Hand-over note after the visit to a company that builds machine-feeding cells.

Each cell needs its own driverless vehicle with an enclosed tray rack. It fetches trays of sawn aluminium billets from a station, waits beside a machine while a robot empties them from above, and takes the trays back. The trays are part of our supply. They build to order, about 40 vehicles a year. It is a middle-priced product: reliability sells the cell, but buyers do compare quotes.

**Load**
- Billets are 120 x 120 x 100 mm; at least 25 a trip.
- 300 kg payload, trays included.
- Trays must measure 380 x 600 mm, to suit the stations.

**Stations**
- One level of rollers, 484 mm above the floor and true to within 3 mm. The vehicle docks end-on.
- Loads pass across at 100 to 300 mm/s, lengthwise or crosswise.

**Space**
- At most 900 mm wide and 1,250 mm long.
- The robot reaches over an edge up to 1,400 mm high. A signal light may stand up to 1,800 mm.
- It must turn round within a 1.5 m circle.
- Loaded, it may weigh 650 kg at most, because it crosses a lifting platform.

**Duty**
- Travel at 40 m/min, for an eight-hour shift on one charge. It recharges without anybody's help.
- Indoors and dry, on level concrete with joints and dips up to 5 mm.

**People**
- Staff walk in the same aisles, so it must be built to ISO 3691-4.
- They want to look inside from both sides, and to reach in by hand to adjust things without taking the vehicle apart.
- Their own fitters service it, with ordinary hand tools.

**Design reasoning**

**What has to cross at 484 mm**

The stations have one roller level, so several trays must either cross together or be sorted inside by a lift. Shelves with a lift would add an axis and its guarding. I stack the trays on posts, and the whole stack rolls across at once.

A 380 x 600 tray holds two rows of three billets. Four tiers give 24, one short of the target, so I take five, which give 30. Each billet stands 26 deep in a 60 mm tray, so its top is 134 above the tray's underside. A tier pitch of 138 leaves 4 mm. The stack ends at 484 + 4 x 138 + 60 + 78 + 6 = 1,180, and the roof's underside is at 1,205.

The trays travel lengthwise. Guides, uprights and doors take 202 mm on each side of the lane. Crosswise trays would need about 616 + 404 = 1,020 mm, over the 900 allowed. Two lower stacks in a row would use 1,200 of the 1,250 mm length before any wall or stop.

The robot must lift out each emptied tray to reach the next tier, and stack them again afterwards; whether it can handle their 17 kg is still to be asked of the buyer. The roof opening is 400 x 710, which leaves a tray 10 mm on each side there and 8 between the guides.

**Turning, and keeping the rollers level**

A steered wheel with a fixed axle 380 from the middle would swing the far corner through a circle of about 2.0 m. Two driven wheels at mid-length turn the vehicle on the spot. The farthest corner is then 676 from the centre, a circle of 1.35 m.

Four castors carry the rest. If they were sprung, the deck would sink under 300 kg and miss the station's 3 mm. So the castors are rigid and the drive wheels are sprung, each on a swing arm pivoted 215 from the wheel.

I estimate 335 kg with empty trays, of which the trays are 85, so 550 kg with full payload. A protective stop at 0.8 m/s² needs 440 N from the tyres. Each spring gives 12.3 N/mm x 36 mm = 443 N, at 325 from the pivot. That is 443 x 325 / 215 = 670 N at the wheel, and the module's own weight brings it to about 790 N. With friction of 0.5, the grip is 0.5 x 1,580 / 550 = 1.4 m/s². With the closed end ahead, though, the arms trail, and braking pulls on them 100 below their pivots and lifts the wheels. That divides the grip by 1 + 0.5 x 100 / 215 = 1.23, and 0.5 x 1,580 / 1.23 / 550 = 1.17 m/s² is left, or 0.96 with both wheels in a 5 mm dip. A stop at 1.2 would slip, so I set it to 0.8. A much stiffer spring would unload the castors: the bare vehicle, at 250 kg, leaves them only 870 N. A screw in each arm's tail sets the preload.

**Drive torque**

Starting at 0.5 m/s² takes 275 N and rolling at 2% takes 108 N, which makes 19 N m per wheel at 100 mm radius. A 1.27 N m servo motor through a 30:1 planetary reducer gives about 35 N m at 92% efficiency. At 40 m/min the wheel turns at 64 rpm and the motor at 1,910, of its 3,000.

The axle runs in two 6205 bearings at 23 mm centres, with the wheel's middle 39 outside the outer one. That bearing carries 790 x 62 / 23 = 2,130 N, against a dynamic rating of 14 kN. The arms are milled from 6061, with both bearing seats and the pivot bore cut in one set-up. Axles and hubs are turned from C45.

**The frame**

At 40 a year, laser-cut S235 with tabs and slots needs hardly any fixture. A 4.76 mm floor plate carries two flanged 6.35 mm side webs. Castor pads stand on bulkheads and gussets. Deck and pivot holes are cut undersize and finished after welding, so that distortion doesn't move them.

The castors share 5,400 - 1,580 = 3,800 N. If two carried it all, each would see 1,900 N, under its 300 kg rating. The web is weakest over the notch for the drive, where an angle of 62 x 54 mm remains. There 1,900 N x 415 mm on a section modulus of about 6,000 mm³ gives 130 MPa, even if the floor plate helps nothing.

Deck and roof are 12.7 mm 6061 plate. In steel they would add 94 kg and use up nearly all the margin to 650. The conveyor's side plates stand 41 and 17 mm from the lines of deck spacers, so crosswise the load goes almost straight down. Lengthwise, the deck overhangs the last spacers by 310 mm at the open end.

**Moving 300 kg across**

A belt sliding on a bed, at friction 0.3, would need 880 N, or 22 N m at a 25 mm radius. Rollers need about 3% plus a gentle start, 118 N or 3 N m. An 8 N m gearmotor drives seven rollers, and an idler stands at the entry.

Toothed belts pass the drive from roller to roller. A 305 mm belt on 24 teeth of 5 mm sets the pitch: (305 - 120) / 2 = 92.5. When the stack is pressed home, the first belts may see the motor's peak, 12 N m / 19.1 mm = 630 N, so I choose the high-torque grade. The toothed heads are 44 wide and all on the left, which puts the conveyor 18 left of centre.

On uneven rollers the stack may rest on two, 150 kg each or somewhat more. I buy rollers rated at 200 kg. If the station stands 3 mm lower, though, the entry roller carries the whole stack for a moment as its centre passes, up to 300 kg. So that one has a 3 mm tube, where the others have 1.5, and is rated at 300 kg. The side plates end 3.5 below the roller tops.

I don't trust the rollers' brake and friction alone to hold a stack in a hard stop. Buffers close the far end, and a 12 mm sprung bolt rises into a slot in the bottom tray. With the open end ahead, braking presses the wheels down instead, and they grip up to 0.5 x 1,580 / 0.77 / 550 = 1.87 m/s². The bolt then holds 560 N; with a 9.5 mm lever that is 31 MPa in bending.

**Walls, covers and trays**

The cabinet is folded 1.52 mm DC01, which needs no tools of its own. Two doors on each side, with tinted panes, open a hole 811 mm square to the clamps that set the tray guides. The guide plates are closed sheets, so they hide nearly all of the stack from the sides. The chassis covers are vacuum-formed ABS: one simple tool each suits 40 a year, where an injection mould would not. Small shaped panels are printed. Trays are milled from acetal, which doesn't mark the billets.

**People around it**

A laser scanner at each end looks out through the gap under the deck. The covers hide the flanks from both, so four ultrasonic sensors under the deck look along the sides. From 40 m/min, the stop at 0.8 m/s² takes 0.28 m plus reaction, and the scanners' fields are set to match. There are stop buttons on the roof, the chassis panel and the closed end, and a light curtain guards the loading opening. Its beams end at 1,190, 15 mm under the roof; if they ended at 1,080, the 125 mm above them would let an arm through.

The roof is open above the stack, where moving trays could crush a hand. So the safety controller lets the rollers run only where a fence keeps hands out of the roof opening, which the dock switch confirms by the station's coded tag. A station gets its tag once its fence stands.

**Power, cables and service**

A 48 V, 60 Ah battery holds 2,880 Wh, which is 9.6 hours at a mean 300 W. Shoes under the chassis charge it at a parking bay. Motor leads cross to the swing arms beside the motors, where the arms move only about 4 degrees each way. One harness rises through a 40 mm grommet to a control box behind the closed end's wall, which opens from outside.

Assembly runs upward: welded frame, castors, drive modules, electrics, covers, deck, conveyor, guides, walls, roof. The covers slide out under the deck. With the rear cover and the bridge behind the battery off, and its strap eased, the battery slides out backwards. The belts tie the rollers together, so they lift out one by one from the entry, after two screws each, once the belt cover and the side guides are off; the last one also needs the buffers, the left sensor above it and the upright in front of its left screw removed.

**Check against the brief**

- Billets: 30, met.
- Payload 300 kg: met by calculation for castors, and by rating for the driven rollers; the webs' notch corners and fatigue must be worked out before release; the welded frame and the deck's overhang at the open end are still to be load-tested.
- Tray size 380 x 600 and roller height 484: met.
- Station error of 3 mm: not shown. The entry roller may briefly carry 300 kg and is rated at 300, with nothing to spare for shocks, so it needs a higher rating. That load tips the vehicle over its front castors with 2,940 N x 121 mm = 356 N m; balanced at mid-length, it resists with 870 x 345 = 300. The centre of gravity must be worked out, and the castors moved towards the open end if the rear ones lift; the crossing is to be tested.
- Transfer speed: 117 rpm on 50 mm rollers gives up to 305 mm/s against 300, with little to spare; not shown until measured at low battery.
- Width 803 over screw heads, length 1,106 over the rear stop button: met.
- Robot's edge: 1,260 over the roof's button guards; signal light 1,600. Met.
- Turning circle 1.35 m: met.
- Loaded mass: 550 kg estimated, to be weighed.
- 40 m/min: met.
- Eight hours, and charging unaided: to be tested. Aged to 80% capacity, the battery gives only 7.7 hours, so it must be larger or be replaced sooner.
- Dips of 5 mm: the wheels follow 15 each way. With both wheels in such a dip, grip falls to 1.18 m/s², and braking with the closed end ahead leaves 1.18 / 1.23 = 0.96, against the stop's 0.8. Met by calculation; full-load braking there must be tested.
- Joints: open. From a standstill, two castors against a square 5 mm edge need 2 x 950 x 0.58 = 1,100 N, and with the open end ahead the tyres grip only 0.5 x 1,580 / 1.23 = 640. The buyer must say how the joints are shaped; such edges need larger castors.
- ISO 3691-4: to be assessed.
- View and hand access from both sides: met for the guides' clamps; the trays themselves are seen and reached from above and through the open end. The view from the sides is missed: both side guides need lengthwise windows between the trays, and their stiffness has to be worked out.
- Service with hand tools: met in layout, to be tried by the fitters.
- Price: not costed.

Weak spots still open: the belts have no margin at the motor's peak, so the roller driver must limit it to its rated 8 N m. The trays use 85 kg of the payload. The bumper edges lie inside the deck's outline, so the scanners must stop the vehicle for a person; if the ISO 3691-4 assessment finds that too little, the edges must reach past the deck. The stations' fences aren't in the brief and are still to be agreed with the buyer; without them the rollers stay dead.

The model that follows doesn't have the guides' windows or the higher-rated entry roller yet, and they hold up its release.

design.py (build123d, millimetres) builds the pieces and their assembly, and ends with product, the parts list, where each made piece names the folder of its shop programs. Its other words: bodies: what moves as one, the first standing still; joins: how the copies of a body hold; joints: a tree, each at 0 in the pose drawn; stops: copies that meet at the end of a range; couples: gears, screws, belts and cables; rolls: how it runs on the floor; springs: their two ends; cables: drawn only; order: each copy with the way it comes from, and how far; show: about six seconds of the product at work; along: threaded on before the wire is fixed; carries: the load of its use; yearly: how many are made in a year; spec: the ratings, loads, sizes and flows of such a product; drives: what moves each axis; tools: tool points with their payload. Part 1 of 5:

FILE: design.py
"""Roller-deck AGV with an enclosed tray rack: a differential chassis, a roller conveyor and a sheet-steel cabinet."""

import math
from functools import cache
from itertools import pairwise

from build123d import *


SIDES = (-1, 1)
PITCH = {3: 0.5, 4: 0.7, 5: 0.8, 6: 1.0, 8: 1.25, 10: 1.5, 12: 1.75}  # ISO metric coarse
CLEAR = {3: 3.4, 4: 4.5, 5: 5.5, 6: 6.6, 8: 9.0, 10: 11.0}  # ISO 273 medium
LEAD = 0.5  # lead-in chamfer

# Chassis outline, covers and skirts
HALF_W, HALF_L = 360, 522
NOSE_X, CORNER_Y, CORNER_R, NOSE_R = 192, 462, 105, 120
CORNER_ANGLE = math.degrees(math.atan2(HALF_L - CORNER_Y, HALF_W - NOSE_X))
COVER_Z, NOSE_Z, TAIL_Z, HUMP_Z = 50, 185, 175, 250
COVER_T, DRAFT, COVER_EDGE, BLEND, COVER_SEAM = 3, 1.5, 7, 6, 1
HUMP_R, CROWN_SLOPE = 390, 25
CROWN = [(338, -310, 200), (245, -499, 80)]  # corners of the nose's flat top, with their radii
RAMP_Y, TAIL_BLOCK = (160, 400), (328, 428)
RECESS_W, RECESS_DEPTH, RECESS_Z = 240, 15, (84, 116)
BOSS_Y, BOSS_W, BOSS_Z, BOSS_H = 266, (98, 74), 168, 4
LAMP_Z, LAMP = 148, (44, 14)
ARCH_Z, ARCH_R, ARCH_IN, ARCH_X = 110, 136, 116, (323, 353)
ARCH_SCREW, ARCH_FOOT, SLEEVE_FLANGE = (337, 128), 5, 1
ARCH_BACK = (75, 3.5, 2.5)  # the wall behind the wheel: inner radius, set-back and thickness
CUP_Y, CUP_Z, CUP_D, CUP_L, CUP_FLOOR = 173, 80, 36, 12, 4
DIMPLE_D, DIMPLE_FLOOR, NOSE_POST, TAIL_POST = 38, 24, (78, -446, 55), (78, 470, 45)  # x, y, height of the posts
HATCH_Y, HATCH, HATCH_LAP, HATCH_BOND = -445, (110, 80, 1.5), 10, 0.2
SHEET, SHEET_R = 1.52, 1.6
SKIRT_GAP, SKIRT_Z, SKIRT_STEP, SKIRT_END = 0.8, (20, 49.5, 68), (345, 376), (86, 108)
SKIRT_SCREW_Z, SKIRT_PIN_X = 33, 156
BUMPER_Z, BUMPER_T, BUMPER_Y = (22, 44), 10, 384
PANEL_T, INSERT_T = 7, 4.5
PANEL = [(-92, 6, 4), (128, 6, 4), (128, 22, 6), (84, 95, 8), (-64, 95, 8)]  # along the corner's flat, and up from the cover's rim
KEYPAD, KEYPAD_DEPTH, KEYPAD_POCKET, PANEL_STEP = (3, 61, 72, 66), 1.5, (20, 83, 18, 14), 16
BUTTONS = [(-20, 40), (3, 40), (26, 40), (3, 62), (26, 62), (-8, 82), (-20, 62)]
BUTTON_D, STOP_D = 16, 22
PANEL_STOP, SOCKET_AT, RESET_AT = (7, 77), (-156, 38), (0, 104)
LED_AT, LED_HOLE, COVER_SLOT = (-45, 25), 3.2, (54, 12)  # slot: width and corner radius
SCANNER_NOTCHES, NOTCH_W, NOTCH_R = ((-396, 66), (439, 120)), 66, 25  # middle and length, in the front and the rear cover
KNOB_NOTCH, KNOB_NOTCH_Y, KNOB_NOTCH_Z = (52, 40, 10), 424, 183  # the isolator's knob looks out here
CHARGE_AT, RELEASE_AT = (-140, 90), (140, 90)  # charging socket and brake release in the tail's wall

# Welded frame
FLOOR_Z, FLOOR_T = 20, 4.76
FLOOR_TOP = FLOOR_Z + FLOOR_T
WEB_X, WEB_T, WEB_R, WEB_TOP, WEB_FLANGE, WEB_Y = 264, 6.35, 8, 232, 54, 295
WEB_SHOULDER, WEB_NOTCH, HORN = 245, (112, 170), [(400, 126), (273, 175)]  # each end of a web reaches over a castor
BULKHEAD_X, GUSSET_X, GUSSET_Y = 296, 164, 424
CASTOR_X, CASTOR_Y, CASTOR_H, CASTOR_D, CASTOR_TRAIL, CASTOR_HOLES = 250, 380, 106, 75, 35, 71
CASTOR_W, CASTOR_CROWN, CASTOR_WELL = 36, 2, 150
CASTOR_PAD_T, CASTOR_PAD_Y = 7.94, 428
CASTOR_PAD_TOP = CASTOR_H + CASTOR_PAD_T
BRIDGE_X, BRIDGE_Y, BRIDGE_TONGUE, BRIDGE_SCREWS = 204, (363, 499), 110, [(188, 378), (188, 412)]
BRIDGE_TOP = CASTOR_PAD_TOP + FLOOR_T
DOWEL, DOWEL_AT, DOWEL_PLAY = (6, 12), (188, 395), 0.2  # ISO 2338; a bridge goes back on with its scanner aimed as before
DIMPLE_DEPTH = NOSE_Z - COVER_T - BRIDGE_TOP - NOSE_POST[2]
TAB_W, TAB_PLAY, TAB_H = 24, 0.2, FLOOR_T - 0.5  # tabs stand in slots, and locate the pieces for welding
WEB_TABS, BULKHEAD_TABS, GUSSET_TABS, LUG_TAB = (-250, -100, 100, 250), (195, 278), (318, 408), 14
LUG_W, LUG_T, LUG_H, SKIRT_PIN = 26, 6.35, 20, (6, 10)
SPACER_X, SPACER_Y, SPACER_D = 230, (-235, -50, 235), 20
SPACER_SHIFT, SPACER_ACCESS = 11, 15  # both rows stand this far to the right, so that a driver passes the conveyor's side plate and belts
HARNESS_Y, HARNESS_SLOT, GROMMET_D = 300, 322, 40

# Drive wheels; lengths along the axle count outward from the swing arm's inner face
WHEEL_D, WHEEL_W, RIM_D, RIM_BORE, TREADS = 200, 40, 162, 150, 48
AXLE_Z = WHEEL_D / 2
ARM_X, ARM_T, ARM_BOSS, ARM_EYE, ARM_TAIL, ARM_END = 267.5, 50, 58, 26, 22.5, -135
PIVOT_Y, PIVOT_D, PIVOT_PLAY, BUSH = 215, 20, 0.5, (26, 32, 20, 3)  # bush: ISO 2795, seat, flange, length, flange thickness
SWING, ARM_THREADS, AXLE_THREAD, PIVOT_THREAD, KEY_PLAY = (-4.2, 4), {5: 12, 6: 14}, 19, 26, 0.3
PIVOT_PILOT, PIVOT_WASHER = (14, 6), (10.5, 20, 2)  # the pilot sits in a reamed hole of the web; ISO 7089
BEARING = (25, 52, 15)  # 6205
BEARING_AT, BEARING_SEAT, SHOULDER_D, PILOT = (8, 31), BEARING[1] - 0.02, 45, (60, 4)  # the seat is N7
COLLAR = (BEARING_AT[1] + BEARING[2], 67.5, 32)  # from, to, diameter
AXLE_END, AXLE_STUB, AXLE_TIP = -28, 18, 93.5
CIRCLIP = (23.9, 1.2)  # DIN 471 groove and ring
PULLEY_BORE = 15
# DIN 6885 A: width, height, length, place, depth in the shaft, shaft
KEYS = {"hub": (8, 7, 20, 80.5, 4, BEARING[0]), "reducer": (6, 6, 22, -13, 3.5, AXLE_STUB), "pulley": (5, 5, 25, 26, 3, PULLEY_BORE)}
AXLE_KEYS = ("hub", "reducer")
CAP_D, CAP_T, CAP_CIRCLE, SEAL = 82, 8, 68, (47, 7)
HUB_D, HUB_PILOT, HUB_AT, HUB_RECESS, HUB_PULLERS = 146, 108, (73.5, 85.5, 96.5), (44, 2.5), 54
WHEEL_FACE, WHEEL_CIRCLE, WHEEL_SCREWS, WHEEL_SEAT = 97.5, 132, 12, 6.5
WASHER = (32, 6)
REDUCER_L, REDUCER_CIRCLE, REDUCER_FLANGE, RATIO = 92, 100, 10, 30
MOTOR_L, MOTOR_CIRCLE, MOTOR_FLANGE, MOTOR_SHAFT, MOTOR_KEY = 138, 70, 8, 14, 5  # 60 mm servo flange
BRACKET_X, BRACKET_T, BRACKET_R, BRACKET_W, BRACKET_FOOT = ARM_X + ARM_T + BUSH[3] + PIVOT_PLAY, 4.76, 5, 46, 35
PIVOT_L = BRACKET_X + BRACKET_T + 2 - WEB_X
BRACKET_SCREWS = [(346, PIVOT_Y + d) for d in (-12, 12)]
SPRING_X, SPRING_Y, SPRING_D, SPRING_WIRE, SPRING_COILS, SPRING_FREE, SPRING_L = ARM_X + ARM_T / 2, -110, 48, 5, 6.5, 118, 82
SEAT_T, SEAT_NOSE, SEAT_PIN, SEAT_SOCKET, SPRING_PLATE_T = 4, 29.3, (10, 5), (12.5, 12), 7.94
SPRING_Z = WEB_TOP - SEAT_T - SPRING_L
BUFFER, BUFFER_Y = (25, 30, 5), -78
# A screw in the arm's tail sets each spring, by 33 N at the wheel for a turn. Backed off with the wheel hanging, it leaves the spring 7 slack
PRELOAD_SCREW, LOCK_NUT, PRELOAD_ACCESS = (12, 90), (12, 18, 6), 36  # ISO 4017, ISO 4035, and the hole for a socket in the floor plate
SPRING_SCREWS = [(SPACER_X, SPRING_Y + d) for d in (-22, 22)]

# Chassis electrics. Units: size and places
BATTERY, STRAP_Y, STRAP_W, BATTERY_PLAY = (280, 310, 203), -SPRING_SCREWS[0][1], 40, 0.5
BATTERY_Y, BATTERY_PLUG = BRIDGE_Y[0] - BATTERY_PLAY - BATTERY[1] / 2, ((30, 110), 30, (178, 214))  # the rear bridge shuts it in
PAD, PAD_X = (60, 34, 6), 100
DRIVER, DRIVER_AT = (76, 118, 36), [(-195, -180), (195, -180)]
CONVERTER, CONVERTER_AT = (60, 130, 42), [(-115, -185)]
BREAKER, BREAKER_AT = (44, 70, 60), [(-135, -320)]
SAFETY, SAFETY_AT = (68, 100, 110), [(118, -190)]
RELEASE_BATTERY, RELEASE_BATTERY_AT = (54, 100, 110), [(-180, 125)]
DOCK_SWITCH, DOCK_SWITCH_AT, DOCK_HEAD = (30, 50, 20), [(-115, -450)], (26, 10)  # its head looks down through the floor plate
MONITOR, MONITOR_AT = (26, 100, 80), [(164, 125), (194, 125)]  # one for each flank
FLANK, FLANK_X, FLANK_Y, FLANK_AIM = (21, 24, 13), 368, (-480, 400), 20  # two sensors under the deck look along each flank at one another, turned outward
FLANK_HOLES, FLANK_SEAT, FLANK_THREAD = [(-5, s * 7.5) for s in SIDES], 5, 8
CONTACTOR, CONTACTOR_AT = (48, 48, 60), [(-32, -198), (32, -198), (135, -320)]  # two for the drives, one for charging
RESISTOR, RESISTOR_AT = (16, 50, 16), [(-70, -198)]
FUSE, FUSE_AT = (30, 60, 28), (-20, 380)
ISOLATOR, ISOLATOR_AT, ISOLATOR_KNOB = (52, 64, 112), (-118, 392), (40, 27, 88)  # knob: diameter, reach, height
FUSE_BLOCK, FUSE_BLOCK_AT, FUSE_STUDS = (44, 120, 42), (0, -266), [(x, y) for y in (-12, 12) for x in (-45, -15, 15, 45)]
CAMERA, CAMERA_Z, CAMERA_WINDOW, LENS_D = (46, 46, 44), 103, (110, 76), 28  # its lens is 100 above the floor
CAMERA_BRACKET, CAMERA_BRACKET_Y, CAMERA_SCREWS = (50, 3.04), (-68, -44, 40), [(-15, -58), (15, -58)]
COLLECTOR, COLLECTOR_Y = (130, 70, 30), -450
NAVIGATOR, NAVIGATOR_Y = (80, 190, 48), -333
ANTENNA, ANTENNA_Y = (50, 40, 46), -455
SCANNER, SCANNER_Y, SCANNER_D, SCANNER_H, SCANNER_WINDOW = (62, 80, 32), (-396, 466), 62, 75, (45, 67)  # one at each end
# Each scans 11 above its cover, and stands on three studs between nuts. With these it is levelled, and aimed down until its plane is 150 high at 3 m
SCANNER_Z = [top + 11 - sum(SCANNER_WINDOW) / 2 for top in (NOSE_Z, TAIL_Z)]
SCANNER_PLATE, LEVEL_STUDS, LEVEL_STUD, LEVEL_NUT = (138, 62), [(-61, 0), (61, -22), (61, 22)], (5, 35), (5, 8, 4.7)  # clinch studs; ISO 4032
EAR, EAR_T = 7, 3
BOARD_T, BOARD_R, BOARD_INSET, STANDOFF_H = 1.6, 3, 5, 10
POWER_BOARD, POWER_BOARD_Y, BLADE_FUSES = (130, 84), -112, [(-28, 12), (28, 12), (-28, -22)]
IO_BOARD, IO_BOARD_X = (130, 90), -85
POWER_PLUGS = {"inlet": (0, -30), "left": (-52, 12), "right": (52, 12), "rollers": (-52, -22)}
IO_PLUGS = {"supply": (-46, -34), "bus": (-26, -34), **{f"barrier {k}": (17 * k - 7, -34) for k in range(4)}, "tower": (8, 34), "driver": (-44, 34)}

# Deck, cabinet and roof
CAB_W, CAB_L, CAB_CUT = 800, 1090, 120
DECK_Z, PLATE, ROOF_Z = 260, 12.7, 1205
DECK_TOP, ROOF_TOP = DECK_Z + PLATE, ROOF_Z + PLATE
WALL_H, MID_Z = ROOF_Z - DECK_TOP, (ROOF_Z + DECK_TOP) / 2
OPENING_W, OPENING_Y = 400, (-507, 203)
FRONT_FLANGE, WALL_FLANGE, LAP_X = 35, 45, 250
WALL_SCREWS = [(s * (CAB_W / 2 - 36), y) for s in SIDES for y in (-470, -180, 90, 385)]
REAR_SCREWS = [(x, CAB_L / 2 - 32) for x in (-210, -80, 80, 210)]
LAP_SCREWS = [(s * 264, z) for s in SIDES for z in (-380, 0, 380)]
DOOR_Y, DOOR_W, DOOR_H, DOOR_DEPTH, DOOR_GAP, DOOR_PIVOT, DOOR_OPEN = -45, 401, 805, 30, 3, 12, 100
DOOR_SPAN, DOOR_LIP = DOOR_W + DOOR_GAP / 2 - DOOR_PIVOT, 14  # from the middle to a pivot; the lips box the long edges
PANE, TAPE = (312, 650, 3), (12, 1)
WINDOW_TOP, WINDOW_SIDE = (55, 301, 112), (24, 131, 235)  # each triangle: tip and base from the middle, half its base
RAIL, RAIL_T, RAIL_L, CATCH_X = 25.4, 3.175, 860, 40
CATCH_W, CATCH_BACK, CATCH_PLUNGER = 34, DOOR_DEPTH - SHEET + 7.5, (10, 6)  # a leaf is pushed in 5 to let go of both its latches
PIN_D, PIN_COLLAR, PIN_L = 8, (14, 2.4), 11  # door pivot
CURTAIN, CURTAIN_ENDS, CURTAIN_Y, CURTAIN_CAP, CURTAIN_PLUG = 30, (-356, 462), -510, 8, (15, 8)  # the ends count from half the walls' height
CURTAIN_SCREWS = [(d, z) for z in (-348, -330, 330, 348) for d in (-6, 6)]
CURTAIN_FIELD = (520, 1190)  # the beams begin above the conveyor and its sensors, and end close under the roof; the bar's lower end holds the electronics and the plug
BOX_W, BOX_DEPTH, BOX_H, BOX_Z, BOX_FLANGE = 384, 62, 300, 960, 26
BOX_SCREWS = [(s * (BOX_W / 2 + 15), z) for s in SIDES for z in (-110, 110)]
GROMMET_Y, BOX_OPENING, BOX_LID = 510, (320, 230), (360, 280)  # the box opens through the rear wall
LID_SCREWS = [(i * 170, j * 128) for j in SIDES for i in SIDES]
ROLLER_DRIVER, ROLLER_DRIVER_X = (70, 110, 30), 95
TOWER_Y, TOWER_HINGE, TOWER_D, TOWER_FOOT, TOWER_HOLES = 505, 50, 70, (80, 7), 60
TOWER_TIERS, TOWER_LENS, TOWER_TOP = (122, 188, 254), 58, 332
ROOF_STOPS, GUARD = [(s * 303, -398) for s in SIDES], (76, 56, 42, 4)
STOP_PANEL, STOP_RECESS, ROOF_THREAD = 5, 50, 8
REAR_STOP_X, REAR_STOP_Z = 145, 1155  # the leading, closed end has a stop button of its own, above the control box

# Conveyor
CONVEYOR_X, CONVEYOR_END, CHEEK_T, BAR_W = (-268, 232), 210, 15.88, 101.6
CONVEYOR_W, CONVEYOR_MID = CONVEYOR_X[1] - CONVEYOR_X[0], sum(CONVEYOR_X) / 2
BAR_TOP = DECK_TOP + CHEEK_T
ROLLER_TOP, ROLLER_D, ROLLER_WALL, ENTRY_WALL, ROLLER_PITCH = 484, 50, 1.5, 3, 92.5  # the pitch suits a 305-5M belt; the entry roller may carry the whole stack
ROLLER_Z = ROLLER_TOP - ROLLER_D / 2
ROLLER_Y = [-466 + k * ROLLER_PITCH for k in range(8)]
CHEEK_TOP = ROLLER_TOP - 3.5  # a wide tray clears the side plates and the belts' cover
ROLLER_L, ROLLER_AXLE, ROLLER_THREAD, ROLLER_COLLAR = CONVEYOR_W - 2 * CHEEK_T, 15, 15, 3
ROLLER_RING = (20, 34, 1)  # the bearing's seal lies sunk in each end
ROLLER_HOLE, ROLLER_SEAT = 8.4, (14, 8.5)  # ISO 273 fine, and the counterbore for an M8 head
PULLEY_D, PULLEY_FLANGE, PULLEY_TEETH, PULLEY_W, PULLEY_TRACKS, BELT = 37, 41, 24, 44, (10, 34), (15, 1.7)  # HTD 5M
PULLEY_X = CONVEYOR_X[0] + CHEEK_T + ROLLER_COLLAR
GEARMOTOR_ANGLE = 60
GEARMOTOR_Y = ROLLER_Y[-1] - ROLLER_PITCH * math.cos(math.radians(GEARMOTOR_ANGLE))
GEARMOTOR_Z = ROLLER_Z - ROLLER_PITCH * math.sin(math.radians(GEARMOTOR_ANGLE))
GEARMOTOR, GEARMOTOR_CIRCLE, GEARMOTOR_X, GEARHEAD_L, GEARMOTOR_SHAFT = (90, 150), 104, -193, 44, 45
MOUNT_T, MOUNT_R, MOUNT_FOOT = 6.35, 6.5, 50  # brackets of gearmotor and stack lock
BAR_Y = (-CAB_L / 2 + BAR_W / 2, ROLLER_Y[3] + ROLLER_PITCH / 2, GEARMOTOR_Y)
BAR_SCREW_Y, BAR_SEAT, BAR_BOLTS, MOUNT_SCREWS = 30, 6.5, (-20, 170), [(GEARMOTOR_X + 24, d) for d in (-28, 28)]
LOCK, LOCK_X, LOCK_TOP, LOCK_SLOT = (32, 100), 75, ROLLER_TOP - 5, (194, 24, 12)  # its bolt stands in a slot under the bottom tray
LOCK_BOLT, LOCK_RISE, LOCK_STROKE, LOCK_COLLAR = 12, 14, 12, (16, -60, -40)
LOCK_HOLES, LOCK_FOOT = [(11 * s, z) for s in SIDES for z in (-15, -85)], 30
LOCK_SCREWS = [(LOCK_X - LOCK[0] / 2 - LOCK_FOOT, y) for _, y in MOUNT_SCREWS]
STOP_BAR_Z, STOP_BAR_SCREWS, STOP_BAR_THREAD = 477, (436, 468), 14
BELT_GUARD_X, BELT_GUARD_Y, BELT_GUARD_W, BELT_GUARD_GAP = -201.5, (ROLLER_Y[1] - 40, CONVEYOR_END - 3), 50, 2
BELT_GUARD_SCREWS = [(BELT_GUARD_X - BELT_GUARD_W / 2, 0)]  # one on each cross bar
BELT_COVER_T, BELT_COVER_NOTCH, BELT_COVER_SCREWS = 2, 32, [(CHEEK_T / 2, y) for y in (-385, -195, -5, 185)]
CHEEK_HOLE, CHEEK_HOLE_AT, CHEEK_THREADS = 10, (-519, 435), {4: 8, 6: 18}
EYE_Y, EYE_BRACKET, EYE_T, EYE_SCREWS, EYE_HOLES = (-525, 155), (37, 28, 29, 27), 3.04, [(d, -16) for d in (-10, 10)], 25.4
EYE, HOOD, EYE_SPACER = (20, 31, 11), 4, 31.75  # the hoods are short and the right sensors stand on spacers, clear of the guides' mouth and travel

# Guides
LANE, GUIDE_T, GUIDE_Y, GUIDE_Z, FLARE, FLARE_ANGLE, GUIDE_TRAVEL = 396, 3.42, (-464, 185), (530, 1200), 48, 40, 35
BACK_W, BACK_Z, STOP_BUFFER, STOP_Z = 336, (545, 1200), (50, 50, 10), 512
ROD_D, ROD_Z, ROD_FLAT, BACK_ROD_X = 22.225, (603, 1088), 1.5, 100
ROD_L, ROD_Y = 135, (-406, 150)
UPRIGHT_D, UPRIGHT_L, UPRIGHT_AT, UPRIGHT_OFFSET = 19.05, 856, 91, 25
ROD_THREAD, ROD_FLAT_ENDS = (4, 12), [UPRIGHT_AT + s * (GUIDE_TRAVEL + 4) for s in SIDES]
CLAMP, CLAMP_ENDS, CLAMP_BORES = 31.75, (20, 46), (19.2, 22.3)
FOOT_D, FOOT_W, FOOT_T, FOOT_BOSS, FOOT_H, FOOT_HOLES, FOOT_SCREW_Z = 68, 44, 10, 36, 64, 50, 46

# Tray stack
TRAY, TRAYS = (380, 600, 60), 5
TRAY_Y = CONVEYOR_END - STOP_BUFFER[1] - TRAY[1] / 2
TRAY_PITCH = 138
WORK, WORK_H, POCKET, POCKET_R, POCKET_SINK = 120, 100, 124, 6.5, 26
POCKET_LEAD, POCKET_RELIEF, RELIEF_PITCH = 2.5, 10, POCKET - 5  # drilled corners take a square billet with 2 of play all round
POCKETS = [(x, y) for y in (-180, 0, 180) for x in (-90, 90)]
POSTS = [(x, y) for y in (-264, 0, 264) for x in (-170, 170)]
POST_D, POST_TIP, POST_HOLE, POST_THREAD, POST_RELIEF = 25, (19, 6), (9, 8), (12, 28), 4
TRAY_Z = [ROLLER_TOP + k * TRAY_PITCH for k in range(TRAYS)]
BACK_Y = CONVEYOR_END - 5

X, Y, Z = Vector(1, 0, 0), Vector(0, 1, 0), Vector(0, 0, 1)
CUT = Mode.SUBTRACT


def sin(degrees):
    return math.sin(math.radians(degrees))


def cos(degrees):
    return math.cos(math.radians(degrees))


def tan(degrees):
    return math.tan(math.radians(degrees))


def circle_of(diameter, count, start=0):
    return [(diameter / 2 * cos(start + 360 * k / count), diameter / 2 * sin(start + 360 * k / count)) for k in range(count)]


def corners_of(width, length, x=0, y=0):
    return [(x + i * width / 2, y + j * length / 2) for j in SIDES for i in SIDES]


def mirrored(corners):
    """An outline that is symmetric in x, from its right half."""
    return [*corners, *[(-x, *rest) for x, *rest in reversed(corners)]]


def outline(corners):
    """A polygon; a corner (x, y, r) is rounded."""
    with BuildSketch() as sketch:
        Polygon(*[c[:2] for c in corners], align=None)
        for x, y, *radius in corners:
            if radius:
                fillet(sketch.vertices().sort_by_distance((x, y, 0))[0], radius[0])
    return sketch.sketch


def bent(points, thickness, radius):
    """The section of a bent sheet: one face runs through the points, and the metal lies to their left. A point may name its own inside radius."""
    spots = [Vector(p[0], p[1]) for p in points]
    lefts = [Z.cross(b - a).normalized() for a, b in pairwise(spots)]
    near, far = [], []
    for point, spot, a, b in zip(points, spots, lefts[:1] + lefts, lefts + lefts[-1:]):
        other, turn, r = spot + (a + b) * (thickness / (1 + a.dot(b))), a.cross(b).Z, (*point, radius)[2]
        radii = [(), ()] if abs(turn) < 1e-6 else [(r + thickness,), (r,)][:: 1 if turn > 0 else -1]
        near.append((spot.X, spot.Y, *radii[0]))
        far.append((other.X, other.Y, *radii[1]))
    return outline(near + far[::-1])


def prism(sketch, start, end, plane=Plane.XY, mode=Mode.ADD):
    """A sketch on a plane, extruded from start to end along the plane's normal."""
    return extrude(plane.offset(start) * sketch, end - start, dir=plane.z_dir, mode=mode)


def spun(profile, mode=Mode.ADD):
    """A profile of (diameter, z), revolved about z."""
    return revolve(Plane.XZ * outline([(d / 2, *rest) for d, *rest in profile]), Axis.Z, mode=mode)


def block(xs, ys, zs, mode=Mode.ADD):
    with Locations((min(xs), min(ys), min(zs))):
        Box(*(abs(b - a) for a, b in (xs, ys, zs)), align=Align.MIN, mode=mode)


def slab(width, length, start, end, radius=0, at=(0, 0), plane=Plane.XY, mode=Mode.ADD):
    corners = corners_of(width, length, *at)
    prism(outline([(*corners[k], radius) if radius else corners[k] for k in (0, 1, 3, 2)]), start, end, plane, mode)


def rounds(diameter, start, end, points=((0, 0),), plane=Plane.XY, mode=Mode.ADD):
    with Locations(*[plane.location * Pos(u, v, (start + end) / 2) for u, v in points]):
        Cylinder(diameter / 2, abs(end - start), mode=mode)


def holes(diameter, start, end, points=((0, 0),), plane=Plane.XY):
    rounds(diameter, start, end, points, plane, CUT)


def tapped(size, start, end, points=((0, 0),), plane=Plane.XY):
    """Blind threads from start to end; their core holes go two pitches further."""
    holes(size, start, end, points, plane)
    holes(round(size - PITCH[size] + 0.01, 1), start, end + math.copysign(2 * PITCH[size], end - start), points, plane)


def countersunk(size, start, end, points=((0, 0),), plane=Plane.XY):
    """Clearance holes along a plane's normal, with the seat of an ISO 10642 head at start."""
    holes(CLEAR[size], start, end, points, plane)
    with Locations(*[plane.location * Pos(x, y, start) * Rot(0 if end > start else 180, 0, 0) for x, y in points]):
        Cone(1.12 * size, size / 2, 0.62 * size, align=(Align.CENTER, Align.CENTER, Align.MIN), mode=CUT)


def at(point, way=Z, across=None):
    """A place with its z along way, and its x along across."""
    return Location(Plane(origin=Vector(*point), x_dir=across, z_dir=Vector(way)))


ALONG_X = Plane.YZ  # sketches in (y, z)
ALONG_Y = Plane.XZ  # sketches in (x, z); its normal is -y


# Covers

def plan(inset=0.0, back=None):
    """The chassis from above; with back, its front part as far as that y."""
    w, l = HALF_W - inset, HALF_L - inset
    front = [(NOSE_X - inset * tan(CORNER_ANGLE / 2), -l, NOSE_R - inset), (w, -CORNER_Y + inset * tan(45 - CORNER_ANGLE / 2), CORNER_R - inset)]
    return mirrored(front + ([(x, -y, r) for x, y, r in front[::-1]] if back is None else [(w, back)]))


@cache
def drafted(inset, turn=0):
    """The covers' leaning side walls as one solid, which runs past their rim and their seam."""
    with BuildPart() as part:
        extrude(Pos(0, 0, COVER_Z - 40) * Rot(0, 0, turn) * outline(plan(inset - 40 * tan(DRAFT), 120)), HUMP_Z, taper=DRAFT)
    return part.part


def side_wall(side, inset=0.0):
    """The plane of a cover's side: x along the chassis, y up from the rim."""
    return Plane((side * (HALF_W - inset), 0, COVER_Z), Y * side, (side * cos(DRAFT), 0, sin(DRAFT)))


def trim_wall(side):
    """The plane that a side's openings are routed square to, while the cover lies on its other side."""
    return Plane((side * HALF_W, 0, COVER_Z), Y * side, (side * cos(DRAFT), 0, -sin(DRAFT)))


def end_wall(turn, side=-1, shift=0.0):
    """A plane that touches the nose where it has turned by that angle towards a side: x to the right, y up from the rim."""
    centre = Vector(side * (NOSE_X - NOSE_R * tan(CORNER_ANGLE / 2)), NOSE_R - HALF_L, COVER_Z)
    out = Vector(side * sin(turn), -cos(turn), 0)
    return Plane(centre + out * NOSE_R + Z.cross(out) * (side * shift), Z.cross(out), out * cos(DRAFT) + Z * sin(DRAFT))


CORNER_FLAT = math.hypot(HALF_W - NOSE_X, HALF_L - CORNER_Y) - NOSE_R * tan(CORNER_ANGLE / 2) - CORNER_R * tan(45 - CORNER_ANGLE / 2)
PANEL_WALL, INSERT_WALL = (end_wall(CORNER_ANGLE, s, CORNER_FLAT / 2) for s in SIDES)
STOP_WALL = end_wall(CORNER_ANGLE - PANEL_STOP[0])
NOSE_WALL, TAIL_WALL = (Plane((0, e * HALF_L, COVER_Z), X * -e, (0, e * cos(DRAFT), sin(DRAFT))) for e in SIDES)


def blend(radius, keep=lambda middle: True):
    """Rounds the edges that the last feature has left."""
    fillet([edge for edge in edges(Select.NEW) if keep(edge @ 0.5)], radius)


def bosses(inset, y):
    grow, high = -inset * tan(22.5), BOSS_Z - COVER_Z
    slope = (BOSS_W[0] - BOSS_W[1]) / 2 / high
    shape = outline(mirrored([(BOSS_W[0] / 2 + grow + 1 + 25 * slope, -25, 14 + grow), (BOSS_W[1] / 2 + grow + 1, high + grow + 1, 14 + grow)]))
    with BuildPart(mode=Mode.PRIVATE) as boss:
        extrude(shape, BOSS_H + 1, taper=45)
        fillet(boss.edges().group_by(Axis.Z)[-1], COVER_EDGE + 1 - inset)
    for side in SIDES:
        add(side_wall(side, inset + 1).location * Pos(side * y, 0) * boss.part)
        blend(BLEND - 1 + inset)


def dimples(inset, post, top):
    floor, rim = -inset - DIMPLE_DEPTH, -inset
    grow = 2 * inset * tan(math.degrees(math.atan2(2 * DIMPLE_DEPTH, DIMPLE_D - DIMPLE_FLOOR)) / 2)
    with BuildPart(mode=Mode.PRIVATE) as dimple:
        spun([(0, floor), (DIMPLE_FLOOR + grow, floor, BLEND + inset), (DIMPLE_D + grow, rim, COVER_EDGE + 1 - inset), (DIMPLE_D + 16, rim), (DIMPLE_D + 16, 5), (0, 5)])
    add([Pos(side * post[0], post[1], top) * dimple.part for side in SIDES], mode=CUT)


@cache
def front_form(inset):
    """The front cover's outside as a solid, or what lies inset inside it."""
    drop, low, high = 50, RECESS_Z[0] - COVER_Z, RECESS_Z[1] - COVER_Z
    with BuildPart() as top:
        grow = drop / tan(CROWN_SLOPE) - inset * tan(CROWN_SLOPE / 2)
        foot = offset(outline(mirrored([*CROWN[::-1], (CROWN[0][0], 300)])), grow, kind=Kind.INTERSECTION, mode=Mode.PRIVATE)
        extrude(Pos(0, 0, NOSE_Z - inset - drop) * foot, drop, taper=90 - CROWN_SLOPE)
        fillet([edge for edge in top.edges().group_by(Axis.Z)[-1] if edge.center().Y < 200], 2 * COVER_EDGE - inset)
        slab(1000, 1400, 0, NOSE_Z - inset - drop)
        with BuildPart(mode=Mode.PRIVATE) as hump:
            spun([(0, COVER_Z), (2 * (HUMP_R + 7 - inset), COVER_Z), (2 * (HUMP_R - 3 - inset), HUMP_Z - inset, COVER_EDGE + 2 - inset), (0, HUMP_Z - inset)])
        add(Rot(0, 0, 90) * hump.part)
        block((-500, 500), (140, 700), (0, 300), CUT)
        fillet([edge for edge in top.edges() if NOSE_Z - drop < edge.center().Z < NOSE_Z + 1 and all(abs(math.hypot(*tuple(edge @ u)[:2]) - HUMP_R) < 5 for u in (0, 0.5, 1))
                and abs((edge % 0.5).Z) < 0.9], BLEND + inset)
    with BuildPart() as recess:
        sections = []
        for depth in (-5, RECESS_DEPTH):
            f = depth / RECESS_DEPTH
            half, bottom = RECESS_W / 2 - 20 * f + inset / 3, low + (high - low) * f - inset / 4.5
            sections.append(NOSE_WALL.offset(-depth - inset) * outline(mirrored([(half, bottom, 14 + inset / 3), (half, 260)])))
        loft(sections, ruled=True)
        fillet([edge for edge in recess.faces().sort_by(Axis.Y)[-1].edges() if edge.center().Z < HUMP_Z], BLEND + 4 + inset)
    with BuildPart() as part:
        add(drafted(inset))
        bosses(inset, -BOSS_Y)
        add(recess.part, mode=CUT)
        blend(COVER_EDGE + 3 - inset, lambda middle: middle.Z < HUMP_Z)
        add(top.part, mode=Mode.INTERSECT)
        blend(COVER_EDGE - inset, lambda middle: middle.Y < 100)
        dimples(inset, NOSE_POST, NOSE_Z)
    return part.part


@cache
def rear_form(inset):
    """The rear cover's outside as a solid, or what lies inset inside it."""
    shift, (w, l) = inset * tan(9), (v - inset for v in TAIL_BLOCK)
    with BuildPart() as step:
        foot, head = Vector(RAMP_Y[1] - shift, TAIL_Z - inset), Vector(RAMP_Y[0] - shift, HUMP_Z - inset)
        beyond = head + (head - foot) / 2
        prism(outline([(600, foot.Y), (foot.X, foot.Y, 60 + inset), (beyond.X, beyond.Y), (600, beyond.Y)]), -400, 400, ALONG_X)
        extrude(Pos(0, 0, TAIL_Z - 20) * outline(mirrored([(w, -100), (w, l, 26 - inset)])), HUMP_Z, taper=2 * DRAFT, mode=CUT)
        blend(BLEND + inset, lambda middle: middle.Z < beyond.Y - 1)
    with BuildPart() as top:
        block((-390, 390), (-200, 590), (0, HUMP_Z - inset))
        add(step.part, mode=CUT)
        blend(COVER_EDGE + 2 - inset, lambda middle: middle.Z > HUMP_Z - inset - 0.01)
    with BuildPart() as part:
        add(drafted(inset, 180))
        bosses(inset, BOSS_Y)
        add(top.part, mode=Mode.INTERSECT)
        blend(COVER_EDGE - inset, lambda middle: middle.Y > -100)
        dimples(inset, TAIL_POST, TAIL_Z)
    return part.part


def arch_outline(radius):
    """On a side wall, open to the rim."""
    with BuildSketch() as sketch:
        with Locations((0, ARCH_Z - COVER_Z)):
            Circle(radius)
            Rectangle(2 * radius, ARCH_R + 10, align=(Align.CENTER, Align.MAX))
    return sketch.sketch


def cover(form, end, post):
    """Vacuum-formed ABS, trimmed at rim and seam and routed for the wheels and cups. Slots round the deck's spacers let it slide out under the deck.
    The arch has a square edge, since a bevel would lock it on the tool"""
    add(form(0))
    add(form(COVER_T), mode=CUT)
    block((-400, 400), (-600, 600), (0, COVER_Z), CUT)
    block((-400, 400), (end * COVER_SEAM, -end * 200), (0, 300), CUT)
    for side in SIDES:
        wall = trim_wall(side)
        prism(arch_outline(ARCH_R), -20, 20, wall, CUT)
        holes(CUP_D + 0.6, -20, 20, [(side * end * CUP_Y, CUP_Z - COVER_Z)], wall)
    holes(CLEAR[8], COVER_Z + 80, NOSE_Z, [(s * post[0], post[1]) for s in SIDES])
    for side in SIDES:
        slab(COVER_SLOT[0], 2 * SPACER_Y[-1] + COVER_SLOT[0], HUMP_Z - 10, HUMP_Z + 1, COVER_SLOT[1], (side * SPACER_X, 0), mode=CUT)


def scanner_notch(k, start, end, shift=0):
    middle, length = SCANNER_NOTCHES[k]
    slab(NOTCH_W, length, start, end, NOTCH_R, (0, middle - shift), mode=CUT)


def make_front_cover():
    with BuildPart() as part:
        cover(front_form, -1, NOSE_POST)
        scanner_notch(0, NOSE_Z - 10, HUMP_Z + 1)
        slab(HATCH[0] - 2 * HATCH_LAP, HATCH[1] - 2 * HATCH_LAP, NOSE_Z - 5, NOSE_Z + 1, 8, (0, HATCH_Y), mode=CUT)
        for side in SIDES:
            slab(*LAMP, -10, 10, 5, (-side * BOSS_Y, LAMP_Z - COVER_Z), trim_wall(side), CUT)
        for points, wall in ((BUTTONS, PANEL_WALL), ([SOCKET_AT], NOSE_WALL), ([RESET_AT], INSERT_WALL)):
            holes(BUTTON_D + 0.5, -10, 5, points, wall)
        holes(STOP_D + 0.5, -10, 5, [(0, PANEL_STOP[1])], STOP_WALL)
        holes(CLEAR[4], -10, 5, [LED_AT], PANEL_WALL)
    return part.part


def make_rear_cover():
    with BuildPart() as part:
        cover(rear_form, 1, TAIL_POST)
        scanner_notch(1, TAIL_Z - 10, HUMP_Z + 1)
        slab(COVER_SLOT[0], 2 * HARNESS_SLOT, HUMP_Z - 10, HUMP_Z + 1, COVER_SLOT[1], (SPACER_X, 0), mode=CUT)  # for the harness
        slab(*KNOB_NOTCH[:2], KNOB_NOTCH_Z, HUMP_Z + 1, KNOB_NOTCH[2], (ISOLATOR_AT[0], KNOB_NOTCH_Y), mode=CUT)
        holes(STOP_D + 0.5, -10, 5, [CHARGE_AT, RELEASE_AT], TAIL_WALL)
    return part.part


def corner_plate(wall, corners, thickness):
    """A plate that lies on a corner of the nose, and over the skirt."""
    prism(outline(corners), -45, 40, wall)
    add(drafted(-thickness), mode=Mode.INTERSECT)
    add(drafted(0), mode=CUT)
    prism(outline(plan(-SKIRT_GAP - SHEET - 0.4)), 0, SKIRT_Z[2] + 0.6, mode=CUT)


def light_track(inset):
    """The bow of the panel's status light."""
    with BuildSketch() as sketch:
        with BuildLine():
            FilletPolyline((-52 - inset, 84 - inset), (-72, 58), (-76, 25), (-42 - inset, 25), radius=14)
            offset(amount=2 - inset)
        make_face()
    return sketch.sketch


def make_control_panel():
    with BuildPart() as part:
        corner_plate(PANEL_WALL, PANEL, PANEL_T)
        slab(*KEYPAD[2:], PANEL_T - KEYPAD_DEPTH, 20, 6, KEYPAD[:2], PANEL_WALL, CUT)
        slab(*KEYPAD_POCKET[2:], PANEL_T - KEYPAD_DEPTH - 1, 20, 1.5, KEYPAD_POCKET[:2], PANEL_WALL, CUT)
        holes(BUTTON_D + 0.5, -10, 20, BUTTONS, PANEL_WALL)
        holes(STOP_D + 0.5, -10, 20, [(0, PANEL_STOP[1])], STOP_WALL)
        holes(STOP_D + 5, PANEL_T - KEYPAD_DEPTH, 20, [(0, PANEL_STOP[1])], STOP_WALL)
        holes(BUTTON_D + 0.5, -10, 20, [SOCKET_AT], NOSE_WALL)
        slab(28, 22, PANEL_T - KEYPAD_DEPTH, 20, 4, SOCKET_AT, NOSE_WALL, CUT)
        holes(7, PANEL_T - 3, 20, [(-48, 60), (-42, 38)], PANEL_WALL)
        holes(LED_HOLE, -10, 20, [LED_AT], PANEL_WALL)
        add(prism(light_track(0), -20, 20, PANEL_WALL, Mode.PRIVATE) - drafted(2 - PANEL_T), mode=CUT)
        add(prism(outline(mirrored([(140, 0), (140, PANEL_STEP)])), -45, 20, PANEL_WALL, Mode.PRIVATE) - drafted(2 - PANEL_T), mode=CUT)
    return part.part


def make_light_guide():
    with BuildPart() as part:
        prism(light_track(0.3), -20, 20, PANEL_WALL)
        add(drafted(-PANEL_T), mode=Mode.INTERSECT)
        add(drafted(2 - PANEL_T), mode=CUT)
    return part.part


def make_corner_insert():
    with BuildPart() as part:
        corner_plate(INSERT_WALL, [(-u, v, r) for u, v, r in PANEL], INSERT_T)
        slab(44, 20, -5, 20, 4, (RESET_AT[0] - 8, PANEL[-1][1] + 3), INSERT_WALL, CUT)
        for u, v, length in ((-10, 66, 34), (8, 64, 42), (-8, 34, 22)):
            slab(3, length, INSERT_T - 1.5, 20, 0, (u, v), INSERT_WALL, CUT)
    return part.part


def make_antenna_window():
    """Lets the radio through."""
    with BuildPart() as part:
        slab(*HATCH[:2], 0, HATCH[2], 3)
        scanner_notch(0, 0, HATCH[2], HATCH_Y)
    return part.part


def make_cover_cup():
    with BuildPart() as part:
        spun([(CLEAR[6], 0), (CUP_D - 1, 0), (CUP_D, LEAD), (CUP_D, CUP_L), (CUP_D - 3, CUP_L), (CUP_D - 8, CUP_FLOOR), (CLEAR[6], CUP_FLOOR)])
    return part.part


def make_wheel_arch():
    """About the arch's centre, with z outward from its inner edge and x up."""
    down, deep, outer = FLOOR_TOP - ARCH_Z, ARCH_X[1] - ARCH_X[0], ARCH_R - 1.5
    inner, behind, wall = ARCH_BACK
    with BuildPart() as part:
        for radius, start, mode in ((outer, deep - 3, Mode.ADD), (ARCH_IN + 3, -behind, Mode.ADD), (ARCH_IN, -behind, CUT)):
            with BuildSketch(Plane.XY.offset(start)):
                Circle(radius)
                with Locations((down / 2, 0)):
                    Rectangle(-down, 2 * radius)
                with Locations((down - 50, 0)):
                    Rectangle(100, 300, mode=CUT)
            extrude(amount=deep - start, mode=mode)
        with BuildSketch(Plane.XY.offset(-behind)):
            Circle(ARCH_IN + 3)
            Circle(inner, mode=CUT)
            Rectangle(ARCH_R, 2 * ARCH_R, align=(Align.MAX, Align.CENTER), mode=CUT)
        extrude(amount=wall)
        for side in SIDES:
            block((down, down + ARCH_FOOT), (side * ARCH_IN, side * outer), (0, deep))
        holes(CLEAR[6], down, down + ARCH_FOOT, [(s * ARCH_SCREW[1], ARCH_SCREW[0] - ARCH_X[0]) for s in SIDES], ALONG_X)
    return part.part


def skirt_path(inset, end):
    """Round the front of the chassis, with the outside to the left."""
    right = plan(inset, -end)[:3]
    return [*right[::-1], *[(-x, *rest) for x, *rest in right]]


def make_skirt():
    low, middle, high = SKIRT_Z
    with BuildPart() as part:
        prism(bent(skirt_path(-SKIRT_GAP, SKIRT_END[0]), SHEET, 0), low, high)
        prism(outline([(-SKIRT_END[0], low), (-SKIRT_END[1], middle), (-SKIRT_STEP[0], middle), (-SKIRT_STEP[1], high), (0, high), (0, low)]), -400, 400, ALONG_X, CUT)
        holes(CLEAR[6], -400, 400, [(-BOSS_Y, SKIRT_SCREW_Z)], ALONG_X)
        holes(CLEAR[6], 0, 600, [(0, SKIRT_SCREW_Z)], ALONG_Y)  # for the bumper's lead
    return part.part


def make_bumper():
    """A safety edge."""
    path = skirt_path(-SKIRT_GAP - SHEET, BUMPER_Y)
    with BuildPart() as part:
        prism(bent(path, BUMPER_T, 0), *BUMPER_Z)
        back = outline(plan(-BUMPER_T / 2)).face()
        fillet([e for e in part.edges() if abs((e % 0.5).Z) < 0.1 and not back.is_inside(((e @ 0.5).X, (e @ 0.5).Y, 0)) and (e @ 0.5).Y < -BUMPER_Y - 1], 5)
    return part.part


# Frame

def ears(size, places):
    """The two screws of each unit."""
    return [(x, y + s * (size[1] / 2 + EAR)) for x, y in places for s in SIDES]


def turned_ears(size, x, y):
    return [(x + s * (size[1] / 2 + EAR), y) for s in SIDES]


def board_holes(size, x=0, y=0):
    return corners_of(size[0] - 2 * BOARD_INSET, size[1] - 2 * BOARD_INSET, x, y)


def both_sides(points):
    return [(s * x, y) for s in SIDES for x, y in points]


CASTORS = corners_of(2 * CASTOR_X, 2 * CASTOR_Y)
ARCH_SCREWS = corners_of(2 * ARCH_SCREW[0], 2 * ARCH_SCREW[1])
FLOOR_UNIT_SCREWS = [*ears(DRIVER, DRIVER_AT), *ears(CONVERTER, CONVERTER_AT), *ears(SAFETY, SAFETY_AT), *ears(CONTACTOR, CONTACTOR_AT), *ears(RESISTOR, RESISTOR_AT),
                     *turned_ears(FUSE_BLOCK, *FUSE_BLOCK_AT), *turned_ears(NAVIGATOR, 0, NAVIGATOR_Y), *ears(COLLECTOR, [(0, COLLECTOR_Y)]),
                     *ears(BREAKER, BREAKER_AT), *ears(RELEASE_BATTERY, RELEASE_BATTERY_AT), *ears(DOCK_SWITCH, DOCK_SWITCH_AT), *ears(MONITOR, MONITOR_AT)]
BRIDGE_UNIT_SCREWS = [*turned_ears(ANTENNA, 0, ANTENNA_Y), *turned_ears(FUSE, *FUSE_AT), *turned_ears(ISOLATOR, *ISOLATOR_AT)]
SCANNER_SCREWS, BRIDGE_STUDS = turned_ears(SCANNER, 0, 0), [(u, abs(y) + v) for y in SCANNER_Y for u, v in LEVEL_STUDS]
SPACERS = [(s * SPACER_X + SPACER_SHIFT, y) for s in SIDES for y in SPACER_Y]
WEB_SCREWS = [(abs(x) - WEB_X, y if x > 0 else -y) for x, y in (*SPACERS, *both_sides(SPRING_SCREWS))]
CASTOR_PAD_THREADS = {8: corners_of(CASTOR_HOLES, CASTOR_HOLES, CASTOR_X, CASTOR_Y), 6: BRIDGE_SCREWS}
BRIDGE_THREADS = {6: both_sides([(x, abs(y)) for x, y, _ in (NOSE_POST, TAIL_POST)]), 4: [(x, abs(y)) for x, y in BRIDGE_UNIT_SCREWS]}
# Each lug: where its face stands on the floor plate, and the way that it looks
CUP_X = HALF_W - (CUP_Z - COVER_Z) * tan(DRAFT) - CUP_L
CUP_SEATS = [(Vector(s * CUP_X, e * CUP_Y, FLOOR_TOP), X * s) for e in SIDES for s in SIDES]
SKIRT_SEATS = [(Vector(s * (HALF_W + SKIRT_GAP), e * BOSS_Y, FLOOR_TOP), X * s) for e in SIDES for s in SIDES]
PIN_SEATS = [(Vector(s * SKIRT_PIN_X, e * (HALF_L + SKIRT_GAP), FLOOR_TOP), Y * e) for e in SIDES for s in SIDES]
BATTERY_STOPS = [(Vector(s * x, y, FLOOR_TOP), way) for s in SIDES
                 for x, y, way in ((BATTERY[0] / 2 + BATTERY_PLAY, BATTERY_Y, X * -s), (PAD_X, BATTERY_Y - BATTERY[1] / 2 - BATTERY_PLAY, Y))]


def tab_slots(width, length, points, depth):
    with Locations(*[(x, y, depth / 2) for x, y in points]):
        Box(width + TAB_PLAY, length + TAB_PLAY, depth, mode=CUT)


def all_quarters(points):
    return [(x, e * y) for e in SIDES for x, y in both_sides(points)]


def make_floor_plate():
    with BuildPart() as part:
        prism(outline(plan()), 0, FLOOR_T)
        for side in SIDES:
            slab(100, 2 * SKIRT_END[1], 0, FLOOR_T, 12, (side * (ARCH_X[0] + 45), 0), mode=CUT)
        holes(CASTOR_WELL, 0, FLOOR_T, CASTORS)
        slab(*CAMERA_WINDOW, 0, FLOOR_T, 6, mode=CUT)
        slab(COLLECTOR[0] - 20, COLLECTOR[1] - 20, 0, FLOOR_T, 6, (0, COLLECTOR_Y), mode=CUT)
        for spot in corners_of(140, 140, 0, BATTERY_Y):
            slab(100, 100, 0, FLOOR_T, 20, spot, mode=CUT)
        slab(200, 90, 0, FLOOR_T, 20, (0, -COLLECTOR_Y - 10), mode=CUT)
        tab_slots(WEB_T, TAB_W, both_sides([(WEB_X - WEB_T / 2, y) for y in WEB_TABS]), FLOOR_T)
        tab_slots(TAB_W, FLOOR_T, all_quarters([(x, WEB_Y + FLOOR_T / 2) for x in BULKHEAD_TABS]), FLOOR_T)
        tab_slots(FLOOR_T, TAB_W, all_quarters([(GUSSET_X + FLOOR_T / 2, y) for y in GUSSET_TABS]), FLOOR_T)
        for spot, way in CUP_SEATS + SKIRT_SEATS + PIN_SEATS + BATTERY_STOPS:
            tab_slots(*((LUG_T, LUG_TAB) if way.X else (LUG_TAB, LUG_T)), [tuple(spot - way * (LUG_T / 2))[:2]], FLOOR_T)
        holes(PRELOAD_ACCESS, 0, FLOOR_T, both_sides([(SPRING_X, SPRING_Y)]))
        holes(DOCK_HEAD[0] + 2, 0, FLOOR_T, DOCK_SWITCH_AT)
        holes(6, 0, FLOOR_T, both_sides([(SPRING_X, BUFFER_Y)]))
        holes(5, 0, FLOOR_T, both_sides(BRACKET_SCREWS))
        holes(4, 0, FLOOR_T, [*FLOOR_UNIT_SCREWS, *CAMERA_SCREWS, *ARCH_SCREWS])
        holes(3, 0, FLOOR_T, board_holes(POWER_BOARD, 0, POWER_BOARD_Y))
    return part.part

def make_side_web():
    """Its outer face on x = 0. It is symmetric in y and has the holes of both sides, so that one piece serves both."""
    shoulder = WEB_TOP - WEB_R - WEB_T - 8
    with BuildPart() as part:
        prism(bent([(0, FLOOR_TOP), (0, WEB_TOP), (-WEB_FLANGE, WEB_TOP)], WEB_T, WEB_R), -WEB_SHOULDER, WEB_SHOULDER, ALONG_Y)
        prism(outline(mirrored([(WEB_Y, FLOOR_TOP), (WEB_Y, CASTOR_PAD_TOP), (HORN[0][0], CASTOR_PAD_TOP), *HORN, (WEB_SHOULDER, shoulder)])), -WEB_T, 0, ALONG_X)
        slab(WEB_NOTCH[0], 2 * WEB_NOTCH[1], -WEB_T, 0, 15, plane=ALONG_X, mode=CUT)
        for end in SIDES:
            slab(76, 110, -WEB_T, 0, 20, (end * 130, 115), ALONG_X, CUT)
        for y in WEB_TABS:
            slab(TAB_W, 2 * TAB_H, -WEB_T, 0, 0, (y, FLOOR_TOP), ALONG_X)
        holes(PIVOT_PILOT[0], -WEB_T, 0, [(s * PIVOT_Y, AXLE_Z) for s in SIDES], ALONG_X)
        chamfer(part.edges(Select.LAST).filter_by(GeomType.CIRCLE).group_by(Axis.X)[-1], LEAD)
        holes(6, WEB_TOP - WEB_T, WEB_TOP, WEB_SCREWS)
    return part.part


def pad_support(start, end, tabs):
    """Stands between floor plate and castor pad, with two tabs below and one on top."""
    high = CASTOR_H - FLOOR_TOP
    block((start, end), (0, high), (0, FLOOR_T))
    for spot in (*[(u, 0) for u in tabs], (tabs[0], high)):
        slab(TAB_W, 2 * TAB_H, 0, FLOOR_T, 0, spot)
    slab(64, 36, 0, FLOOR_T, 15, (start + 48, high / 2), mode=CUT)


def make_bulkhead():
    """One at each castor; the way between them is open for the battery and the electrics."""
    with BuildPart() as part:
        pad_support(GUSSET_X, BULKHEAD_X, BULKHEAD_TABS)
    return part.part


def make_gusset():
    with BuildPart() as part:
        pad_support(WEB_Y + FLOOR_T, GUSSET_Y, GUSSET_TABS)
    return part.part


def make_castor_pad():
    """Drawn for the right rear; turned over, it serves the left."""
    with BuildPart() as part:
        prism(outline([(GUSSET_X, WEB_Y), (BULKHEAD_X, WEB_Y), (BULKHEAD_X, CASTOR_PAD_Y, 12), (GUSSET_X, CASTOR_PAD_Y)]), 0, CASTOR_PAD_T)
        tab_slots(TAB_W, FLOOR_T, [(BULKHEAD_TABS[0], WEB_Y + FLOOR_T / 2)], CASTOR_PAD_T)
        tab_slots(FLOOR_T, TAB_W, [(GUSSET_X + FLOOR_T / 2, GUSSET_TABS[0])], CASTOR_PAD_T)
        for size, points in CASTOR_PAD_THREADS.items():
            holes(size, 0, CASTOR_PAD_T, points)
        holes(DOWEL[0], 0, CASTOR_PAD_T, [DOWEL_AT])
    return part.part


def make_castor_bridge():
    """Screwed across two castor pads. Drawn for the rear, with the holes of both ends."""
    with BuildPart() as part:
        prism(outline(mirrored([(BRIDGE_X, BRIDGE_Y[0], 6), (BRIDGE_X, CASTOR_PAD_Y, 6), (BRIDGE_TONGUE, CASTOR_PAD_Y, 16), (BRIDGE_TONGUE, BRIDGE_Y[1], 16)])), 0, FLOOR_T)
        holes(CLEAR[6], 0, FLOOR_T, both_sides(BRIDGE_SCREWS))
        for size, points in BRIDGE_THREADS.items():
            holes(size, 0, FLOOR_T, points)
        holes(LEVEL_STUD[0], 0, FLOOR_T, BRIDGE_STUDS)
        holes(DOWEL[0] + DOWEL_PLAY, 0, FLOOR_T, [DOWEL_AT])
        with BuildSketch():
            with Locations((-DOWEL_AT[0], DOWEL_AT[1])):
                SlotCenterToCenter(3, DOWEL[0] + DOWEL_PLAY)
        extrude(amount=FLOOR_T, mode=CUT)
    return part.part


def make_scanner_plate():
    """Its top lies on z = 0."""
    with BuildPart() as part:
        slab(*SCANNER_PLATE, -FLOOR_T, 0, 6)
        holes(CLEAR[LEVEL_STUD[0]], -FLOOR_T, 0, LEVEL_STUDS)
        holes(4, -FLOOR_T, 0, SCANNER_SCREWS)
    return part.part


def lug(height, hole, diameter=6):
    prism(outline(mirrored([(LUG_TAB / 2, -TAB_H), (LUG_TAB / 2, 0), (LUG_W / 2, 0), (LUG_W / 2, height, 4)])), 0, LUG_T)
    holes(diameter, 0, LUG_T, [(0, hole - FLOOR_TOP)])


def make_frame_lug():
    with BuildPart() as part:
        lug(LUG_H, SKIRT_SCREW_Z)
    return part.part


def make_plain_lug():
    """Takes a pin of the skirt, or stops the battery."""
    with BuildPart() as part:
        lug(LUG_H, SKIRT_SCREW_Z, SKIRT_PIN[0] + 1)
    return part.part


def make_cover_lug():
    with BuildPart() as part:
        lug(CUP_Z - FLOOR_TOP + LUG_W / 2, CUP_Z)
    return part.part


def make_camera_bracket():
    """Holds the camera between the wheel motors, over its window in the floor plate."""
    (width, thickness), (toe, heel, tip), top = CAMERA_BRACKET, CAMERA_BRACKET_Y, CAMERA_Z - FLOOR_TOP
    with BuildPart() as part:
        prism(bent([(toe, 0), (heel, 0), (heel, top - thickness), (tip, top - thickness)], thickness, thickness), -width / 2, width / 2, ALONG_X)
        holes(CLEAR[4], 0, thickness, CAMERA_SCREWS)
        holes(LENS_D + 2, top - thickness, top)
        holes(4, top - thickness, top, ears(CAMERA, [(0, 0)]))
    return part.part


def make_deck_spacer():
    with BuildPart() as part:
        high = DECK_Z - WEB_TOP
        spun([(CLEAR[6], 0), (SPACER_D - 1, 0), (SPACER_D, LEAD), (SPACER_D, high - LEAD), (SPACER_D - 1, high), (CLEAR[6], high)])
    return part.part


def make_battery_strap():
    with BuildPart() as part:
        slab(2 * SPACER_X + 32, STRAP_W, 0, FLOOR_T, 6)
        holes(CLEAR[6], 0, FLOOR_T, both_sides([(SPACER_X, 0)]))
    return part.part


def make_battery_pad():
    with BuildPart() as part:
        slab(*PAD[:2], 0, PAD[2], 3)
    return part.part


# Drive modules: z runs outward along the axle, y along the chassis

def make_swing_arm():
    """Symmetric in x, so that one piece serves both sides"""
    lean = math.degrees(math.asin((ARM_BOSS - ARM_EYE) / PIVOT_Y))
    with BuildPart() as part:
        with BuildSketch() as sketch:
            Circle(ARM_BOSS)
            with Locations((0, PIVOT_Y)):
                Circle(ARM_EYE)
            add(outline(mirrored([(ARM_BOSS * cos(lean), ARM_BOSS * sin(lean)), (ARM_EYE * cos(lean), PIVOT_Y + ARM_EYE * sin(lean))])))
            add(outline(mirrored([(ARM_TAIL, ARM_END, 10), (ARM_TAIL, 0)])))
            fillet([v for v in sketch.vertices() if abs(abs(v.X) - ARM_TAIL) < 0.01 and -ARM_BOSS < v.Y < 0], 20)
        extrude(amount=ARM_T)
        spun([(0, 0), (PILOT[0] + 1, 0), (PILOT[0], LEAD), PILOT, (SHOULDER_D, PILOT[1]), (SHOULDER_D, BEARING_AT[0]), (BEARING_SEAT, BEARING_AT[0]),
              (BEARING_SEAT, ARM_T - LEAD), (BEARING_SEAT + 1, ARM_T), (0, ARM_T)], CUT)
        holes(BUSH[0], 0, ARM_T, [(0, PIVOT_Y)])
        chamfer([e for e in part.edges().filter_by(GeomType.CIRCLE) if abs(e.radius - BUSH[0] / 2) < 0.01], LEAD)
        tapped(6, 0, ARM_THREADS[6], circle_of(REDUCER_CIRCLE, 4, 45))
        tapped(5, ARM_T, ARM_T - ARM_THREADS[5], circle_of(CAP_CIRCLE, 4))
        holes(PRELOAD_SCREW[0], -ARM_TAIL, ARM_TAIL, [(SPRING_Y, ARM_T / 2)], ALONG_X)
    return part.part


def key_shape(name):
    """A key's outline in its keyway's plane, and how far that plane lies from the axis."""
    width, _, length, place, depth, shaft = KEYS[name]
    with BuildSketch() as sketch:
        with Locations((0, place)):
            SlotOverall(length, width, rotation=90)
    return sketch.sketch, shaft / 2 - depth


def key_seat(name, shift=0):
    shape, floor = key_shape(name)
    prism(Pos(0, shift) * shape, floor, KEYS[name][-1], ALONG_Y, CUT)


def make_axle():
    d, (start, end, collar), groove = BEARING[0], COLLAR, BEARING_AT[0]
    with BuildPart() as part:
        spun([(0, AXLE_END), (AXLE_STUB - 2, AXLE_END), (AXLE_STUB - 0.02, AXLE_END + 1), (AXLE_STUB - 0.02, PILOT[1]), (d - 1, PILOT[1]), (d + 0.01, PILOT[1] + LEAD),
              (d + 0.01, groove - 1.5), (CIRCLIP[0], groove - 1.5), (CIRCLIP[0], groove), (d + 0.01, groove), (d + 0.01, start), (collar - 2, start), (collar, start + 2),
              (collar, end - LEAD), (collar - 1, end), (d - 0.02, end), (d - 0.02, AXLE_TIP - 1), (d - 2, AXLE_TIP), (0, AXLE_TIP)])
        tapped(8, AXLE_TIP, AXLE_TIP - AXLE_THREAD)
        for name in AXLE_KEYS:
            key_seat(name)
    return part.part


def key(name):
    shape, floor = key_shape(name)
    prism(shape, floor, floor + KEYS[name][1], ALONG_Y)
